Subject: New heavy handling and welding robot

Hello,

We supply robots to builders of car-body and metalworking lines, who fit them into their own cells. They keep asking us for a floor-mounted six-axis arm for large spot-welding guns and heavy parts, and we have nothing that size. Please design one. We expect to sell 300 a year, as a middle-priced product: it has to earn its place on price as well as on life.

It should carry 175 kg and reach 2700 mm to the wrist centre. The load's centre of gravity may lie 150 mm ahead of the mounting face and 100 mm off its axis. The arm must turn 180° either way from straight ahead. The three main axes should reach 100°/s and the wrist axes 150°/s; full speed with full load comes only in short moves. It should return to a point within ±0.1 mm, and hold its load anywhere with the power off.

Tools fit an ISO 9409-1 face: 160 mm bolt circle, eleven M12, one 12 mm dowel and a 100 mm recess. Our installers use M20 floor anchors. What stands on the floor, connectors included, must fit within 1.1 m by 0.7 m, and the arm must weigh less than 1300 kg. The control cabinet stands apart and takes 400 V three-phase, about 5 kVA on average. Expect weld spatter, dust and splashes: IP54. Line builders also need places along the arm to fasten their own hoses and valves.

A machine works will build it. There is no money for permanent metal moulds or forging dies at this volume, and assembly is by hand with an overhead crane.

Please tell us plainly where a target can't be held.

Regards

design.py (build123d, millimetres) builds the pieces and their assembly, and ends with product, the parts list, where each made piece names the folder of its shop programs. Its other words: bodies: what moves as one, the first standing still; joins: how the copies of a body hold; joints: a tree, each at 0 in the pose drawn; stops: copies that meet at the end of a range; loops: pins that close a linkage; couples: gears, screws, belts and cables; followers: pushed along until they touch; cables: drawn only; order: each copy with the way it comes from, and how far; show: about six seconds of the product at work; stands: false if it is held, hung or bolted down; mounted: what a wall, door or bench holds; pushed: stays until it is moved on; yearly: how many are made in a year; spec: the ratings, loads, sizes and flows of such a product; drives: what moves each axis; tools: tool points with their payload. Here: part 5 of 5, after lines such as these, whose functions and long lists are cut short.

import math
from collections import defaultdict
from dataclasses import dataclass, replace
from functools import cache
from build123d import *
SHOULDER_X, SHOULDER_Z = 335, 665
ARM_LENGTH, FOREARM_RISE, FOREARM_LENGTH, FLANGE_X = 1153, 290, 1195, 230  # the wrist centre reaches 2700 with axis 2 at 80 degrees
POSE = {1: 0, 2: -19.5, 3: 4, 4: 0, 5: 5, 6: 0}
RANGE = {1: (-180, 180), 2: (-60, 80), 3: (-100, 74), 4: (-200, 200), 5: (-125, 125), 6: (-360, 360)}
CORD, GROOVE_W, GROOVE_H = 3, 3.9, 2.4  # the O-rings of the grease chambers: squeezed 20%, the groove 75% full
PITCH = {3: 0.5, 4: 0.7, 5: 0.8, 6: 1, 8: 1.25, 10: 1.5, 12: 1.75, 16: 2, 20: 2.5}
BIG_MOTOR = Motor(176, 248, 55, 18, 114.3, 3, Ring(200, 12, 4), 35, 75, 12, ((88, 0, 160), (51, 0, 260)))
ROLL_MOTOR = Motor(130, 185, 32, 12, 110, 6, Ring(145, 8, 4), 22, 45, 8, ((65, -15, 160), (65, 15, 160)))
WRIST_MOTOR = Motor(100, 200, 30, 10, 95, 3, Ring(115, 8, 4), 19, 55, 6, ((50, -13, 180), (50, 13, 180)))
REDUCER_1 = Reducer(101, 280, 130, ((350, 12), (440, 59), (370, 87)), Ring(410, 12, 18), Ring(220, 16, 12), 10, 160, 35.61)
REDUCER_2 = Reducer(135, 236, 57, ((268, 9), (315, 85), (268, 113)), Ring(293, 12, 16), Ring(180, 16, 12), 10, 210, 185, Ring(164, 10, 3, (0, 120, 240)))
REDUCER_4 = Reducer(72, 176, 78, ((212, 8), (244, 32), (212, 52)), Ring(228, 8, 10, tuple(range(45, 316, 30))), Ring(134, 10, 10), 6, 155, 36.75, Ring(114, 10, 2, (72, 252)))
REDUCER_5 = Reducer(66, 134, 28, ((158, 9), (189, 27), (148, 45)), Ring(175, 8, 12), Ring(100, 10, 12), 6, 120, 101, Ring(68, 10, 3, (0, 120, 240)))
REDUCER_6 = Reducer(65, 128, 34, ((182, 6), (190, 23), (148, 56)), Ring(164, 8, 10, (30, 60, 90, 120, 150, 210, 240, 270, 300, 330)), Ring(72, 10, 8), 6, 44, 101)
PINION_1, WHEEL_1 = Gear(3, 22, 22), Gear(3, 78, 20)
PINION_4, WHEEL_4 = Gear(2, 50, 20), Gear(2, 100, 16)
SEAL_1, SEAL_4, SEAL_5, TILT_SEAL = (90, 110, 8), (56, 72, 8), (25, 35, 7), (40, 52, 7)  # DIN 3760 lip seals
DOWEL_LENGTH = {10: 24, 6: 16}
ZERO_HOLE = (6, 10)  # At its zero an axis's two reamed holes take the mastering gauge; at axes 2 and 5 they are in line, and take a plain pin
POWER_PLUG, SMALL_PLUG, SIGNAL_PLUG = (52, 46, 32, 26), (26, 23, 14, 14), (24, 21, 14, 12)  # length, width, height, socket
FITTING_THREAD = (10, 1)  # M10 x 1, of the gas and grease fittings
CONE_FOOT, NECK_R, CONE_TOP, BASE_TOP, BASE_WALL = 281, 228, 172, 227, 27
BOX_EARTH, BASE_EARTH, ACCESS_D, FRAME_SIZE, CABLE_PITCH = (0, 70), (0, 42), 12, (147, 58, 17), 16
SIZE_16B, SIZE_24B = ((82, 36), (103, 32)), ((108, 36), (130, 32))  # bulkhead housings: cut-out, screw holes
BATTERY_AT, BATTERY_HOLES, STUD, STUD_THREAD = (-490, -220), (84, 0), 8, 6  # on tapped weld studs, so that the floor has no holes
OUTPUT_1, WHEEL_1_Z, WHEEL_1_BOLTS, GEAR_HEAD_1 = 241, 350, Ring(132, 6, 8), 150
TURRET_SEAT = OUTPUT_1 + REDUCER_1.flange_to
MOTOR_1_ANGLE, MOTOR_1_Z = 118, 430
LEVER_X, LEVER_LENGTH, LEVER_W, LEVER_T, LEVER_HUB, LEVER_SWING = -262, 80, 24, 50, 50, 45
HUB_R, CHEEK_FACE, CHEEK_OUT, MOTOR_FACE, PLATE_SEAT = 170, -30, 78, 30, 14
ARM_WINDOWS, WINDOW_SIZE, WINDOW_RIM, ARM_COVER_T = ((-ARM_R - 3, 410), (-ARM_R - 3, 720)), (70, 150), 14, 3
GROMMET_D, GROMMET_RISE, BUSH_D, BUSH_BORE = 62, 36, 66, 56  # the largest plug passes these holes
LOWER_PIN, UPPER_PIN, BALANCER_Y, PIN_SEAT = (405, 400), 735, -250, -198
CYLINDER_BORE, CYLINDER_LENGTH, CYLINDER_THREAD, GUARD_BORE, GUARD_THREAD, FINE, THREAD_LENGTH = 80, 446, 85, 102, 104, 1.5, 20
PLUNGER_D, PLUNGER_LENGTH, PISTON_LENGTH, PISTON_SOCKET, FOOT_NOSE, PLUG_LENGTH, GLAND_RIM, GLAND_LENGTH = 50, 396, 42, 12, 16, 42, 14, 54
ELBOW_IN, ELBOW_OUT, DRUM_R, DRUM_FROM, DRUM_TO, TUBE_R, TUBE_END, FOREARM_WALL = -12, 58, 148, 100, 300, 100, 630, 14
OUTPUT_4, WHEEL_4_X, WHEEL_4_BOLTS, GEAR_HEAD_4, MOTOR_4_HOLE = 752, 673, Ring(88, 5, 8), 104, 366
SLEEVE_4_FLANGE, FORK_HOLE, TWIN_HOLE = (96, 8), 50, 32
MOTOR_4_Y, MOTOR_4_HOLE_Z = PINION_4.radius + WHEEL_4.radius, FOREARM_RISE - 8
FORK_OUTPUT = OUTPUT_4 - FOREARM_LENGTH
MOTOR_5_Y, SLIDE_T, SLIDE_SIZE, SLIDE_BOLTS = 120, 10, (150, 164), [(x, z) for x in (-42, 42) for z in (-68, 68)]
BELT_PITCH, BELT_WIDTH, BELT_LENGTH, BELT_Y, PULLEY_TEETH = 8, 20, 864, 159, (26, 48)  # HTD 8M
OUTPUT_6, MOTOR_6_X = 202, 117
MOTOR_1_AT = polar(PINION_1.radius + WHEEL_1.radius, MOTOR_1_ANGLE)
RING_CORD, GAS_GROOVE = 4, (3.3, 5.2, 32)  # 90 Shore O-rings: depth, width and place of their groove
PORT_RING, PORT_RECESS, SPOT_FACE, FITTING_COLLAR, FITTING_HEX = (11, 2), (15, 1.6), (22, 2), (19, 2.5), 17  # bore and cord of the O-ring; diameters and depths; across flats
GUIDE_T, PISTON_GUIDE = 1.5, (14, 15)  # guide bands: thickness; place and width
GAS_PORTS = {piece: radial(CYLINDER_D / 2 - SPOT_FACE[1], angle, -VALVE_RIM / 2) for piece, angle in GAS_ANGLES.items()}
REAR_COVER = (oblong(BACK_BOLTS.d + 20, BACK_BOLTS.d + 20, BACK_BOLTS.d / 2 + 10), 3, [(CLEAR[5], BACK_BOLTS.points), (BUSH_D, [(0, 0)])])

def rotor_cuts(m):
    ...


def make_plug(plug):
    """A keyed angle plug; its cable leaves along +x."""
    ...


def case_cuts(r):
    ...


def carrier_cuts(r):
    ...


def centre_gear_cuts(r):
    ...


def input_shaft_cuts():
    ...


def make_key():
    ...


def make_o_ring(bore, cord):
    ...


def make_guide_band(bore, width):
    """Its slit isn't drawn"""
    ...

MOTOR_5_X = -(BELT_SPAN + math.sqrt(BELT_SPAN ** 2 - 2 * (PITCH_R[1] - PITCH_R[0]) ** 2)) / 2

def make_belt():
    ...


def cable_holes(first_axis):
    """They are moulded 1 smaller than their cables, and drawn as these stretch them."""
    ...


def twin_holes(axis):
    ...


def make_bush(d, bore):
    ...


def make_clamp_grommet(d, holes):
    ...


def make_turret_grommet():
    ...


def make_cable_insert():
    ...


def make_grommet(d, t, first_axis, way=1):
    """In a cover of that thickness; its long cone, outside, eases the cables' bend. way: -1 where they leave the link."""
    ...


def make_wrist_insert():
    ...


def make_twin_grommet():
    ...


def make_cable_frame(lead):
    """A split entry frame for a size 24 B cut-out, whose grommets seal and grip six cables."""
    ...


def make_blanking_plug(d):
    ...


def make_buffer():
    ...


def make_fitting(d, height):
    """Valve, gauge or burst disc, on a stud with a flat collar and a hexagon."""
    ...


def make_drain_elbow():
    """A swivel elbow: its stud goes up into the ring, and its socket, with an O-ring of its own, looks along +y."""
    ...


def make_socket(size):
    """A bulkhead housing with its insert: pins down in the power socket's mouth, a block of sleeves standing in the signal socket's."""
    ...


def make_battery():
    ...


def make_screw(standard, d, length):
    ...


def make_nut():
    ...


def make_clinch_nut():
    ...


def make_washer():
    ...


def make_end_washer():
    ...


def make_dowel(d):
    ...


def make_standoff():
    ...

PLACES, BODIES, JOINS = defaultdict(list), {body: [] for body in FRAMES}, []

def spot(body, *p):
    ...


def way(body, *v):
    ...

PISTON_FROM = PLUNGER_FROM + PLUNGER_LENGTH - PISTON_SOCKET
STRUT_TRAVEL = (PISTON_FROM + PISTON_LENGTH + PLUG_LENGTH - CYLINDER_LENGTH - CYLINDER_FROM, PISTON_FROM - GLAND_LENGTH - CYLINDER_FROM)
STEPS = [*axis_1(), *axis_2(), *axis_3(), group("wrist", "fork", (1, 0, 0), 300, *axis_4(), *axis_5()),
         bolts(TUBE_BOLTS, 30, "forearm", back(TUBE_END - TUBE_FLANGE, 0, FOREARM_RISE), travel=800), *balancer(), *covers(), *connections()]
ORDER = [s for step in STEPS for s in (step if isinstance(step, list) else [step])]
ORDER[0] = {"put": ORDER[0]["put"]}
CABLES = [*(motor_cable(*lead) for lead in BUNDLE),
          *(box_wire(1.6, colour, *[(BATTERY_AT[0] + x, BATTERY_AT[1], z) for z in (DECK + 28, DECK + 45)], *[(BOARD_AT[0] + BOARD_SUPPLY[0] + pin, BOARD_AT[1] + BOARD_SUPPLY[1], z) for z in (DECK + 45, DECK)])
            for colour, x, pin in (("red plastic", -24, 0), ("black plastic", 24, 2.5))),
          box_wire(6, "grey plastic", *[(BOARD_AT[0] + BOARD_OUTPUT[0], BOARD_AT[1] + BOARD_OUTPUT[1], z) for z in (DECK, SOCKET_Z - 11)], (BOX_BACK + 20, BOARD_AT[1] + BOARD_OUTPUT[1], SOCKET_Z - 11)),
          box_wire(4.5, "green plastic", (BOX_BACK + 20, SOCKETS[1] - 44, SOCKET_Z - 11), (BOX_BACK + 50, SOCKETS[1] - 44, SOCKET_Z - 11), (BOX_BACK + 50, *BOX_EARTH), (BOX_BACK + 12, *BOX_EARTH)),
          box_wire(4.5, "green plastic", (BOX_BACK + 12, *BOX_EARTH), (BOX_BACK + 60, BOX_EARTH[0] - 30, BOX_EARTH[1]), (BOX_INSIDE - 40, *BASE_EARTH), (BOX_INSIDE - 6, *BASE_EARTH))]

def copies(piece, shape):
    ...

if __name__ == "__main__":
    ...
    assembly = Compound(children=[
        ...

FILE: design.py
        *copies("Piston guide band", make_guide_band(CYLINDER_BORE - 2 * GUIDE_T, PISTON_GUIDE[1])),  # Piston guide band
        *copies("O-ring 90", make_o_ring(90, 3)),  # O-ring 90
        *copies("O-ring 160", make_o_ring(160, 3)),  # O-ring 160
        *copies("O-ring 365", make_o_ring(365, 3)),  # O-ring 365
        *copies("O-ring 108", make_o_ring(108, 3)),  # O-ring 108
        *copies("O-ring 210", make_o_ring(210, 3)),  # O-ring 210
        *copies("O-ring 263", make_o_ring(263, 3)),  # O-ring 263
        *copies("O-ring 221", make_o_ring(221, 3)),  # O-ring 221
        *copies("O-ring 91", make_o_ring(91, 3)),  # O-ring 91
        *copies("O-ring 155", make_o_ring(155, 3)),  # O-ring 155
        *copies("O-ring 207", make_o_ring(207, 3)),  # O-ring 207
        *copies("O-ring 110", make_o_ring(110, 3)),  # O-ring 110
        *copies("O-ring 89", make_o_ring(89, 3)),  # O-ring 89
        *copies("O-ring 44", make_o_ring(44, 3)),  # O-ring 44
        *copies("O-ring 143", make_o_ring(143, 3)),  # O-ring 143
        *copies("O-ring 120", make_o_ring(120, 3)),  # O-ring 120
        *copies("O-ring 73", make_o_ring(73, RING_CORD)),  # O-ring 73
        *copies("O-ring 11", make_o_ring(*PORT_RING)),  # O-ring 11
        *copies("Belt", make_belt()),  # Belt
        *copies("Key", make_key()),  # Key
        *copies("Cable bush", make_bush(BUSH_D, BUSH_BORE)),  # Cable bush
        *copies("Sleeve bush", make_bush(SEAL_1[0] - 8, SEAL_1[0] - 20)),  # Sleeve bush
        *copies("Base grommet", make_clamp_grommet(GROMMET_D, cable_holes(1))),  # Base grommet
        *copies("Turret grommet", make_turret_grommet()),  # Turret grommet
        *copies("Loop grommet", make_clamp_grommet(GROMMET_D, cable_holes(3))),  # Loop grommet
        *copies("Elbow grommet", make_clamp_grommet(TWIN_HOLE, twin_holes(3))),  # Elbow grommet
        *copies("Blanking plug", make_blanking_plug(ACCESS_D)),  # Blanking plug
        *copies("Zero hole plug", make_blanking_plug(ZERO_HOLE[0])),  # Zero hole plug
        *copies("Cable insert", make_cable_insert()),  # Cable insert
        *copies("Lower arm grommet", make_grommet(GROMMET_D, ARM_COVER_T, 3)),  # Lower arm grommet
        *copies("Upper arm grommet", make_grommet(GROMMET_D, ARM_COVER_T, 3, -1)),  # Upper arm grommet
        *copies("Rear grommet", make_grommet(BUSH_D, REAR_COVER[1], 4)),  # Rear grommet
        *copies("Wrist insert", make_wrist_insert()),  # Wrist insert
        *copies("Twin grommet", make_twin_grommet()),  # Twin grommet
        *copies("Power cable frame", make_cable_frame("power")),  # Power cable frame
        *copies("Encoder cable frame", make_cable_frame("encoder")),  # Encoder cable frame
        *copies("Buffer", make_buffer()),  # Buffer
        *copies("Charging valve", make_fitting(8, 18)),  # Charging valve
        *copies("Pressure gauge", make_fitting(25, 22)),  # Pressure gauge
        *copies("Burst disc", make_fitting(12, 11)),  # Burst disc
        *copies("Drain elbow", make_drain_elbow()),  # Drain elbow
        *copies("Power plug", make_plug(POWER_PLUG)),  # Power plug
        *copies("Small power plug", make_plug(SMALL_PLUG)),  # Small power plug
        *copies("Encoder plug", make_plug(SIGNAL_PLUG)),  # Encoder plug
        *copies("Power socket", make_socket(SIZE_24B)),  # Power socket
        *copies("Signal socket", make_socket(SIZE_16B)),  # Signal socket
        *copies("Battery pack", make_battery()),  # Battery pack
        *copies("Grease plug", make_screw("ISO4026", 10, 10)),  # Grease plug
        *copies("Hole plug", make_screw("ISO4026", 10, 10)),  # Hole plug
        *copies("Flange plug", make_screw("ISO4026", 10, 10)),  # Flange plug
        *copies("Drain plug", make_screw("ISO4026", 12, 12)),  # Drain plug
        *copies("Clinch nut", make_clinch_nut()),  # Clinch nut
        *copies("Washer", make_washer()),  # Washer
        *copies("End washer", make_end_washer()),  # End washer
        *copies("Earth nut", make_nut()),  # Earth nut
        *copies("Standoff", make_standoff()),  # Standoff
        *copies("Dowel 10", make_dowel(10)),  # Dowel 10
        *copies("Dowel 6", make_dowel(6)),  # Dowel 6
        *copies("Screw M5x12", make_screw("ISO4762", 5, 12)),  # Screw M5x12
        *copies("Painted screw M16x55", make_screw("ISO4762", 16, 55)),  # Painted screw M16x55
        *copies("Screw M10x60", make_screw("ISO4762", 10, 60)),  # Screw M10x60
        *copies("Screw M6x20", make_screw("ISO4762", 6, 20)),  # Screw M6x20
        *copies("Screw M12x45", make_screw("ISO4762", 12, 45)),  # Screw M12x45
        *copies("Screw M16x50", make_screw("ISO4762", 16, 50)),  # Screw M16x50
        *copies("Screw M12x35", make_screw("ISO4762", 12, 35)),  # Screw M12x35
        *copies("Screw M16x140", make_screw("ISO4762", 16, 140)),  # Screw M16x140
        *copies("Screw M8x25", make_screw("ISO4762", 8, 25)),  # Screw M8x25
        *copies("Screw M10x80", make_screw("ISO4762", 10, 80)),  # Screw M10x80
        *copies("Screw M10x100", make_screw("ISO4762", 10, 100)),  # Screw M10x100
        *copies("Screw M10x110", make_screw("ISO4762", 10, 110)),  # Screw M10x110
        *copies("Screw M5x16", make_screw("ISO4762", 5, 16)),  # Screw M5x16
        *copies("Screw M8x65", make_screw("ISO4762", 8, 65)),  # Screw M8x65
        *copies("Screw M8x20", make_screw("ISO4762", 8, 20)),  # Screw M8x20
        *copies("Black screw M10x25", make_screw("ISO4762", 10, 25)),  # Black screw M10x25
        *copies("Screw M6x25", make_screw("ISO4762", 6, 25)),  # Screw M6x25
        *copies("Screw M10x70", make_screw("ISO4762", 10, 70)),  # Screw M10x70
        *copies("Screw M8x45", make_screw("ISO4762", 8, 45)),  # Screw M8x45
        *copies("Screw M10x30", make_screw("ISO4762", 10, 30)),  # Screw M10x30
        *copies("Painted screw M10x20", make_screw("ISO4762", 10, 20)),  # Painted screw M10x20
        *copies("Painted screw M5x16", make_screw("ISO4762", 5, 16)),  # Painted screw M5x16
        *copies("Countersunk screw M5x12", make_screw("ISO10642", 5, 12)),  # Countersunk screw M5x12
        *copies("Shaft screw M12x30", make_screw("ISO10642", 12, 30)),  # Shaft screw M12x30
        *copies("Shaft screw M8x20", make_screw("ISO10642", 8, 20)),  # Shaft screw M8x20
        *copies("Shaft screw M6x16", make_screw("ISO10642", 6, 16)),  # Shaft screw M6x16
        *copies("Button screw M5x10", make_screw("ISO7380", 5, 10)),  # Button screw M5x10
        *copies("Button screw M6x12", make_screw("ISO7380", 6, 12)),  # Button screw M6x12
        *copies("Thread lock screw M6x12", make_screw("ISO7380", 6, 12)),  # Thread lock screw M6x12
        *copies("Screw M4x10", make_screw("ISO4762", 4, 10)),  # Screw M4x10
        *copies("Pan screw M3x6", make_screw("ISO7045", 3, 6)),  # Pan screw M3x6
        *copies("Screw M6x12", make_screw("ISO4762", 6, 12)),  # Screw M6x12
        *copies("Earth screw M6x12", make_screw("ISO4762", 6, 12)),  # Earth screw M6x12
        *copies("Black button screw M4x6", make_screw("ISO7380", 4, 6)),  # Black button screw M4x6
        *copies("Black button screw M8x16", make_screw("ISO7380", 8, 16)),  # Black button screw M8x16
    ])

ORANGE, BLACK = "#f47b30 paint", "#3b3d40 paint"
IRON, CAST_ALU, GEAR_STEEL, SHAFT_STEEL, SHEET_STEEL = "ductile iron", "aluminium A356", "case-hardening steel 16MnCr5", "steel C45", "steel DC01"


def made(name, material, finish, **more):
    return {name: {"folder": name.lower().replace(" ", "_"), "material": material, "finish": finish, **more}}


def bought(name, what, **more):
    return {name: {"bought": what, **more}}


def thread(male, d, pitch, start, end):
    return {"male": male, "d": d, "pitch": pitch, "from": [round(v, 3) for v in start], "to": [round(v, 3) for v in end]}


def threads(cuts):
    return [thread(False, c.d, c.pitch, c.at.from_local_coords(p), c.at.from_local_coords((*p, -c.depth))) for c in cuts if c.kind == "tap" for p in c.points]


def fine(male, d, *spans):
    return [thread(male, d, FINE, (0, 0, a), (0, 0, b)) for a, b in spans]


def reducer_unit(name, r, what, part, grams, finish="steel", input_threads=()):
    return {f"{name} {piece}": {"bought": what, "material": "bearing steel 100Cr6", "finish": look, "grams": g, **({"threads": tapped_} if tapped_ else {})}
            for piece, look, g, tapped_ in zip(("case", "carrier", part), (finish, "steel", "steel"), grams, (threads(case_cuts(r)), threads(carrier_cuts(r)), threads(input_threads)))}


def motor_unit(name, m, what, grams):
    return {**bought(name, what, material="aluminium 6063-T6", finish=BLACK, grams=grams[0]), **bought(f"{name} rotor", what, material=SHAFT_STEEL, finish="steel", grams=grams[1], threads=threads(rotor_cuts(m)))}


def bearing_unit(name, what, grams):
    return {f"{name} {ring} ring": {"bought": what, "material": "bearing steel 100Cr6", "finish": "steel", "grams": grams / 2} for ring in ("inner", "outer")}


SCREW_KINDS = {"Screw": ("ISO4762", "blackened steel"), "Painted screw": ("ISO4762", ORANGE), "Black screw": ("ISO4762", BLACK), "Shaft screw": ("ISO10642", "blackened steel"), "Pan screw": ("ISO7045", "zinc steel"),
               "Earth screw": ("ISO4762", "zinc steel"), "Countersunk screw": ("ISO10642", ORANGE), "Button screw": ("ISO7380", ORANGE), "Black button screw": ("ISO7380", BLACK),
               "Thread lock screw": ("ISO7380", "zinc steel")}  # cap screws are grade 12.9; all go in with threadlocker


def hinge(name, on, moves, at, axis, frame=None, **more):
    return {"name": name, "type": "hinge", "on": on, "moves": moves, "at": spot(frame or moves, *at), "axis": way(frame or moves, *axis), **more}


def axis(k, on, moves, at, direction):
    return hinge(f"axis {k}", on, moves, at, direction, range=[end - POSE[k] for end in RANGE[k]])


def drive(k, motor, copy, rated, peak, speed):
    return {"joint": f"axis {k}", "by": [f"{motor}-{copy}", f"{motor} rotor-{copy}"], "rated": rated, "peak": peak, "speed": speed, "brake": True}


def geared(follows, k, r, driver, carrier):
    """At axes 1 and 3 the case turns and the carrier stands, so the input runs against the joint."""
    return {"follows": follows, "drive": f"axis {k}", "ratio": -r.ratio if k in (1, 3) else r.ratio, "between": [driver, carrier], "unit": True}


GAS_CORDS = {"O-ring 73": RING_CORD, "O-ring 11": PORT_RING[1]}
X, Y, Z = (1, 0, 0), (0, 1, 0), (0, 0, 1)
product = {
    "name": "Six-axis industrial robot, 175 kg at 2700 mm",
    "yearly": 300,
    "pieces": {
        **made("Base", IRON, ORANGE), **made("Scalloped ring", IRON, ORANGE), **made("Turret", IRON, ORANGE), **made("Arch", IRON, ORANGE), **made("Lower arm", IRON, ORANGE),
        **made("Elbow housing", IRON, ORANGE), **made("Gear case", IRON, ORANGE), **made("Fork", CAST_ALU, ORANGE), **made("Wrist cover", CAST_ALU, ORANGE), **made("Tilt housing", IRON, ORANGE),
        **made("Wheel 1", GEAR_STEEL, "steel"), **made("Pinion 1", GEAR_STEEL, "steel"), **made("Wheel 4", GEAR_STEEL, "steel"), **made("Pinion 4", GEAR_STEEL, "steel"),
        **made("Sleeve 1", SHAFT_STEEL, "steel"), **made("Sleeve 4", SHAFT_STEEL, "steel"),
        **made("Motor plate", SHAFT_STEEL, ORANGE), **made("Motor slide", "mild steel S235", "zinc steel"), **made("Input cover", "aluminium 6061-T6", "aluminium"), **made("Trunnion", SHAFT_STEEL, "blackened steel"),
        **made("Wrist adapter", SHAFT_STEEL, ORANGE), **made("Tool flange", "alloy steel 42CrMo4", "blackened steel"), **made("Stop pin", SHAFT_STEEL, ORANGE),
        **made("Stop lever", "structural steel S355", ORANGE), **made("Lever pivot", SHAFT_STEEL, "blackened steel"), **made("Arm cover", SHEET_STEEL, ORANGE),
        **made("Pivot pin", "alloy steel 42CrMo4", ORANGE), **made("Pin washer", SHAFT_STEEL, "blackened steel"), **made("Eye", IRON, ORANGE), **made("Eye cap", "aluminium 6061-T6", ORANGE),
        **made("Cylinder", "structural steel S355", ORANGE, threads=fine(False, CYLINDER_THREAD, (0, THREAD_LENGTH + 1), (CYLINDER_LENGTH, CYLINDER_LENGTH - THREAD_LENGTH - 1))),
        **made("Cylinder plug", SHAFT_STEEL, ORANGE, threads=fine(True, CYLINDER_THREAD, (THREAD_LENGTH, 3))), **made("Gland", SHAFT_STEEL, "blackened steel", threads=fine(True, CYLINDER_THREAD, (THREAD_LENGTH, 3))),
        **made("Plunger", "hardened shaft steel", "chrome"), **made("Piston", SHAFT_STEEL, "steel"),
        **made("Guard tube", "structural steel S355", ORANGE, threads=fine(False, GUARD_THREAD, (0, THREAD_LENGTH + 1))), **made("Guard foot", SHAFT_STEEL, ORANGE, threads=fine(True, GUARD_THREAD, (FOOT_NOSE, 3))),
        **made("Hose rail", "structural steel S355", ORANGE), **made("Hose clamp", "mild steel S235", ORANGE), **made("Connector box", SHEET_STEEL, BLACK), **made("Box lid", SHEET_STEEL, BLACK),
        **made("Box floor", SHEET_STEEL, BLACK), **made("Box front", SHEET_STEEL, BLACK), **made("Box rim", SHEET_STEEL, BLACK), **made("Lid gasket", "foam", "black foam"),
        **made("Side cover", SHEET_STEEL, ORANGE), **made("Bottom cover", SHEET_STEEL, ORANGE), **made("Rear cover", SHEET_STEEL, ORANGE), **made("Tube cover", "aluminium 5052-H32", ORANGE), **made("Cover gasket", "rubber NBR", "#c8621f rubber"),
        **made("Battery board", "FR4", "green"),
        **made("Shaft washer 1", SHAFT_STEEL, "steel"), **made("Shaft washer 4", SHAFT_STEEL, "steel"), **made("Shaft washer 5", SHAFT_STEEL, "blackened steel"), **made("Pulley spacer", SHAFT_STEEL, "blackened steel"),
        **made("Drain tube", "mild steel S235", "zinc steel"), **made("Sleeve 5", SHAFT_STEEL, "blackened steel"), **made("Stop pad", "rubber NBR", "black rubber"),
        **made("Guide cover", SHEET_STEEL, ORANGE), **made("Base bracket", SHEET_STEEL, ORANGE), **made("Shoulder bracket", SHEET_STEEL, ORANGE), **made("Elbow bracket", SHEET_STEEL, ORANGE), **made("Harness plate", SHEET_STEEL, ORANGE),
        **motor_unit("Main motor", BIG_MOTOR, "AC servo motor, 176 frame, 400 V 6 kW, 38 Nm at 24 A, 110 Nm peak, 3600 rpm at most, with 24 V 72 Nm brake, absolute encoder, thermistor and shaft seal", (23000, 8000)),
        **motor_unit("Roll motor", ROLL_MOTOR, "AC servo motor, 130 frame, 400 V 2.5 kW, 16 Nm, 48 Nm peak, 3000 rpm at most, with 24 V 18 Nm brake, absolute encoder, thermistor and shaft seal", (9000, 2800)),
        **motor_unit("Wrist motor", WRIST_MOTOR, "AC servo motor, 100 frame, 400 V 2 kW, 6.4 Nm, 19 Nm peak, 5000 rpm at most, with 24 V 8 Nm brake, absolute encoder, thermistor and shaft seal", (5200, 1500)),
        **reducer_unit("Reducer 1", REDUCER_1, "hollow cycloidal reducer 35.61:1, 3136 Nm, with main bearings for 20580 Nm and seal", "centre gear", (41000, 35000, 3500), ORANGE, centre_gear_cuts(REDUCER_1)),
        **reducer_unit("Main reducer", REDUCER_2, "cycloidal reducer 185:1, 4900 Nm, with main bearings and seal", "input gear", (19000, 36000, 800), ORANGE),
        **reducer_unit("Reducer 4", REDUCER_4, "hollow cycloidal reducer 36.75:1, 980 Nm, with main bearings and seal", "centre gear", (7500, 9500, 1000), input_threads=centre_gear_cuts(REDUCER_4)),
        **reducer_unit("Reducer 5", REDUCER_5, "cycloidal reducer 101:1, 1000 Nm, with main bearings and seal", "input shaft", (3900, 6200, 350), input_threads=input_shaft_cuts()),
        **reducer_unit("Reducer 6", REDUCER_6, "cycloidal reducer 101:1, 600 Nm, with main bearings and seal", "input gear", (5200, 5000, 250), ORANGE),
        **bearing_unit("Bearing 61822", "ball bearing 61822, 110 x 140 x 16", 600), **bearing_unit("Bearing 61814", "ball bearing 61814, 70 x 90 x 10", 140),
        **bearing_unit("Bearing 61912", "sealed ball bearing 61912-2RS, 60 x 85 x 13", 200), **bearing_unit("Bearing 61905", "ball bearing 61905, 25 x 42 x 9", 44),
        **bearing_unit("Bearing 6001", "ball bearing 6001, 12 x 28 x 8", 22),
        **bearing_unit("Eye bearing", "sealed double-row roller bearing SL04 5010, 50 x 80 x 40", 760),
        **{f"Lip seal {d}": {"bought": f"radial shaft seal DIN 3760 {d} x {outside} x {width}", "material": "rubber NBR", "finish": "black rubber"} for d, outside, width in (SEAL_1, SEAL_4, SEAL_5, TILT_SEAL)},
        **{name: {"bought": f"ORING {name.split()[1]}x{GAS_CORDS.get(name, CORD)}", "material": "rubber NBR"} for name in PLACES if name.startswith("O-ring")},
        **bought("Rod seal", "polyurethane rod seal for gas, 50 x 60 x 7.5, 400 bar", material="TPU", finish="blue plastic"), **bought("Wiper", "rod wiper 50 x 58 x 5", material="rubber NBR", finish="black rubber"),
        **bought("Rod guide band", "bronze-filled guide tape 25 x 1.5, cut for a rod of 50", material="PTFE", finish="brown plastic", flexible=True),
        **bought("Piston guide band", "bronze-filled guide tape 15 x 1.5, cut for a bore of 80", material="PTFE", finish="brown plastic", flexible=True),
        **bought("Small pulley", "toothed pulley HTD 26-8M-20 with flanges, bore 19 with keyway and counterbore", material="aluminium 7075-T6", finish="aluminium"),
        **bought("Large pulley", "toothed pulley HTD 48-8M-20, bore 20 with keyway", material="aluminium 7075-T6", finish="aluminium"),
        **bought("End washer", "large washer ISO 7093, 8.4 x 24 x 2", material="mild steel S235", finish="zinc steel"),
        **bought("Belt", "high-torque toothed belt 864-8M-20", material="rubber CR", finish="black rubber"), **bought("Key", "parallel key DIN 6885 A 6 x 6 x 16", material=SHAFT_STEEL, finish="steel"),
        **bought("Cable bush", "slit rubber cable bush 66 x 56", material="rubber EPDM", finish="black rubber"), **bought("Blanking plug", "blanking plug 12", material="rubber EPDM", finish="black rubber"),
        **bought("Cable insert", "split rubber insert 57 x 19, pierced for 12 cables", material="rubber EPDM", finish="black rubber"),
        **{piece: {"bought": what, "material": "rubber EPDM", "finish": "black rubber"} for piece, what in (
            ("Sleeve bush", "slit rubber cable bush 82 x 70"), ("Turret grommet", "slit rubber grommet 76 x 3, open bore of 64"), ("Loop grommet", "split rubber grommet 62 x 3, pierced for 8 cables"),
            ("Base grommet", "split rubber grommet 62 x 3, pierced for 12 cables"), ("Elbow grommet", "split rubber grommet 32 x 3, pierced for 2 cables"), ("Zero hole plug", "blanking plug 6"))},
        **{f"{place} arm grommet": {"bought": f"split rubber grommet 62 x 3 with bend relief, pierced for 8 cables, {hand} hand", "material": "rubber EPDM", "finish": "black rubber"} for place, hand in (("Lower", "right"), ("Upper", "left"))},
        **bought("Rear grommet", "split rubber grommet 66 x 3 with bend relief, pierced for 6 cables", material="rubber EPDM", finish="black rubber"),
        **bought("Wrist insert", "split rubber insert 53 x 10, pierced for 4 cables", material="rubber NBR", finish="black rubber"),
        **bought("Twin grommet", "split rubber grommet 32 x 14, pierced for 2 cables", material="rubber EPDM", finish="black rubber"),
        **bought("Power cable frame", "split cable entry frame, size 24 B, IP65, with gasket and grommets for 13 and 9", material="PA6-GF30 V0", finish="black plastic", grams=130),
        **bought("Encoder cable frame", "split cable entry frame, size 24 B, IP65, with gasket and grommets for 6.5", material="PA6-GF30 V0", finish="black plastic", grams=140),
        **bought("Buffer", "polyurethane stop buffer 36 x 16 with M10 stud", material="TPU", finish="black plastic", grams=45, threads=[thread(True, 10, PITCH[10], (0, 0, 0), (0, 0, -14))]),
        **{piece: {"bought": what, "material": "stainless steel 304", "finish": "steel", "threads": [thread(True, *FITTING_THREAD, (0, 0, 0), (0, 0, -10))]}
           for piece, what in zip(GAS_PORTS, ("nitrogen charging valve M10 x 1 with collar and cap, 400 bar", "pressure gauge 25 across, M10 x 1 with collar, 0 to 400 bar", "burst disc in an M10 x 1 collar plug, 360 bar"))},
        **bought("Drain elbow", "swivel push-in elbow M10 x 1 for a tube of 10, with sealed stud", material="brass CW617N", finish="nickel", threads=[thread(True, *FITTING_THREAD, (0, 0, 0), (0, 0, 8))]),
        **bought("Power plug", "keyed motor plug, 4 x 70 A and 2 brake pins", material="PA6-GF30 V0", finish="#2b2c2e plastic", grams=140),
        **bought("Small power plug", "keyed motor plug, 4 x 30 A and 2 brake pins", material="PA6-GF30 V0", finish="#2b2c2e plastic", grams=20),
        **bought("Encoder plug", "keyed encoder plug, 9 pins", material="PA6-GF30 V0", finish="#2b2c2e plastic", grams=15),
        **bought("Power socket", "heavy-duty bulkhead socket, size 24 B, with gasket and male modular insert, 500 V 70 A", material="aluminium A380", finish="grey paint", grams=420),
        **bought("Signal socket", "heavy-duty bulkhead socket, size 16 B, screened, with gasket and female insert of 72 poles, 10 A", material="aluminium A380", finish="grey paint", grams=330),
        **bought("Battery pack", "lithium battery pack 3.6 V 8.5 Ah, with fuse and protection, in a screw-on holder", material="ABS", finish="black plastic", grams=95),
        **bought("Grease plug", "ISO4026 M10x10", finish=ORANGE), **bought("Hole plug", "ISO4026 M10x10", finish=ORANGE), **bought("Flange plug", "ISO4026 M10x10", finish=BLACK), **bought("Clinch nut", "CLINCH M4"),
        **bought("Drain plug", "ISO4026 M12x12", finish=ORANGE), **bought("Washer", "ISO7089 M8"), **bought("Earth nut", "ISO4032 M6"),
        **bought("Standoff", f"tapped weld stud ISO 13918 IT M3, 5 x {STUD}", material="mild steel S235", finish="steel", threads=[thread(False, 3, PITCH[3], (0, 0, STUD), (0, 0, STUD - STUD_THREAD))]),
        **{f"Dowel {d}": {"bought": f"ISO2338 {d}x{length}"} for d, length in DOWEL_LENGTH.items()},
        **{name: {"bought": f"{kind[0]} {name.split()[-1]}", "finish": kind[1]} for name in PLACES if (kind := SCREW_KINDS.get(name.rpartition(" ")[0]))}},
    "bodies": BODIES,
    "joins": JOINS,
    "joints": [
        axis(1, "base", "turret", (0, 0, TURRET_SEAT), Z), axis(2, "turret", "lower arm", (0, CHEEK_FACE, 0), Y), axis(3, "lower arm", "forearm", (0, CHEEK_FACE, 0), Y),
        axis(4, "forearm", "fork", (FORK_OUTPUT, 0, 0), X), axis(5, "fork", "tilt housing", (0, 0, 0), Y), axis(6, "tilt housing", "flange", (OUTPUT_6, 0, 0), X),
        hinge("centre gear 1", "turret", "centre gear 1", (0, 0, WHEEL_1_Z), Z), hinge("rotor 1", "turret", "rotor 1", (*MOTOR_1_AT, MOTOR_1_Z), Z),
        hinge("rotor 2", "turret", "rotor 2", (SHOULDER_X, MOTOR_FACE, SHOULDER_Z), Y), hinge("rotor 3", "forearm", "rotor 3", (0, MOTOR_FACE, 0), Y),
        hinge("centre gear 4", "forearm", "centre gear 4", (WHEEL_4_X, 0, FOREARM_RISE), X), hinge("rotor 4", "forearm", "rotor 4", (TUBE_END, MOTOR_4_Y, FOREARM_RISE), X),
        hinge("input shaft 5", "fork", "input shaft 5", (0, BELT_Y, 0), Y), hinge("rotor 5", "fork", "rotor 5", (MOTOR_5_X, MOTOR_5_Y, 0), Y), hinge("rotor 6", "tilt housing", "rotor 6", (MOTOR_6_X, 0, 0), X),
        hinge("balancer swing", "turret", "plunger", (0, 0, 0), Y),
        {"name": "balancer stroke", "type": "slide", "on": "plunger", "moves": "cylinder", "at": spot("plunger", 0, 0, PISTON_FROM), "axis": way("plunger", *Z), "range": [round(v, 2) for v in STRUT_TRAVEL]},
        hinge("stop lever", "base", "stop lever", (LEVER_X, 0, BASE_TOP), Z, range=[-LEVER_SWING, LEVER_SWING])],
    "stops": [*({"joint": "balancer stroke", "at": round(end, 2), "between": ["Piston-1", piece]} for end, piece in zip(STRUT_TRAVEL, ("Cylinder plug-1", "Gland-1"))),
              *({"joint": "stop lever", "at": side * LEVER_SWING, "between": ["Stop lever-1", f"Stop pad-{k}"]} for k, side in ((1, -1), (2, 1)))],
    "followers": [{"joint": "stop lever", "between": ["Stop lever-1", "Stop pin-1"], "pushed": True}],
    "loops": [{"between": ["cylinder", "lower arm"], "at": spot("lower arm", 0, BALANCER_Y, UPPER_PIN), "axis": way("lower arm", *Y)}],
    "couples": [
        geared("centre gear 1", 1, REDUCER_1, "Reducer 1 centre gear-1", "Reducer 1 carrier-1"),
        {"follows": "rotor 1", "drive": "centre gear 1", "ratio": -WHEEL_1.teeth / PINION_1.teeth, "between": ["Pinion 1-1", "Wheel 1-1"]},
        geared("rotor 2", 2, REDUCER_2, "Main reducer input gear-1", "Main reducer carrier-1"), geared("rotor 3", 3, REDUCER_2, "Main reducer input gear-2", "Main reducer carrier-2"),
        geared("centre gear 4", 4, REDUCER_4, "Reducer 4 centre gear-1", "Reducer 4 carrier-1"),
        {"follows": "rotor 4", "drive": "centre gear 4", "ratio": -WHEEL_4.teeth / PINION_4.teeth, "between": ["Pinion 4-1", "Wheel 4-1"]},
        geared("input shaft 5", 5, REDUCER_5, "Reducer 5 input shaft-1", "Reducer 5 carrier-1"),
        {"follows": "rotor 5", "drive": "input shaft 5", "between": ["Small pulley-1", "Large pulley-1"], "belt": "Belt-1"},
        geared("rotor 6", 6, REDUCER_6, "Reducer 6 input gear-1", "Reducer 6 carrier-1")],
    # Rated: the lower of the motor's torque x ratio x 0.8 to 0.85 and the reducer's rating; peak: the lower of what motor and reducer bear
    # Weight and payload ask up to 10900 N m of axis 2. Its brake holds 72 x 185 = 13320, so it needs no gas for that
    # With the balancer at most 3150 are left of that, and 4600 the other way when the empty arm lies at 80 degrees
    # Bent right over backward with 175 kg it would be 5930, or 37.7 of the motor's 38 N m at an efficiency of 0.85. So the load chart allows 125 kg there:
    # with more, the controller keeps axes 2 and 3 together above -110 degrees, and axis 2 stays within its 4900
    # Full speed with the full load is short-time duty, within the drives' peak current
    "drives": [drive(1, "Main motor", 1, 3136, 7840, 120), drive(2, "Main motor", 2, 4900, 12250, 100), drive(3, "Main motor", 3, 4900, 12250, 115),
               drive(4, "Roll motor", 1, 980, 2450, 150), drive(5, "Wrist motor", 2, 950, 2500, 150), drive(6, "Wrist motor", 1, 550, 1500, 240)],
    "tools": [{"on": "Tool flange-1", "at": spot("flange", FLANGE_X, 0, 0), "payload_kg": 175}],

    "cables": CABLES,
    "order": ORDER,
    "show": [{"move": {"axis 1": -40, "axis 2": 60, "axis 3": 15, "axis 5": 25}, "seconds": 1.4}, {"move": {"axis 2": 20, "axis 3": 0, "axis 5": 70, "axis 6": 120}, "seconds": 1},
             {"move": {"axis 1": 80, "axis 2": 45, "axis 3": -20, "axis 4": 110, "axis 6": -240}, "seconds": 1.8}, {"move": {"axis 4": -100, "axis 5": -65}, "seconds": 1.5},
             {"move": {f"axis {k}": 0 for k in POSE}, "seconds": 1.4}],
    "stands": False,  # it is bolted down by eight M20 anchors, and works behind a fence
    "mounted": ["Base-1"],
    "spec": {"grams": 1160000,
             "ip": 54,
             "volts": 400, "watts": 5000, "loads": [{"in": "Cylinder-1", "bar": 250}], "mates": [["Tool flange-1", "PCD 160"]]},
}
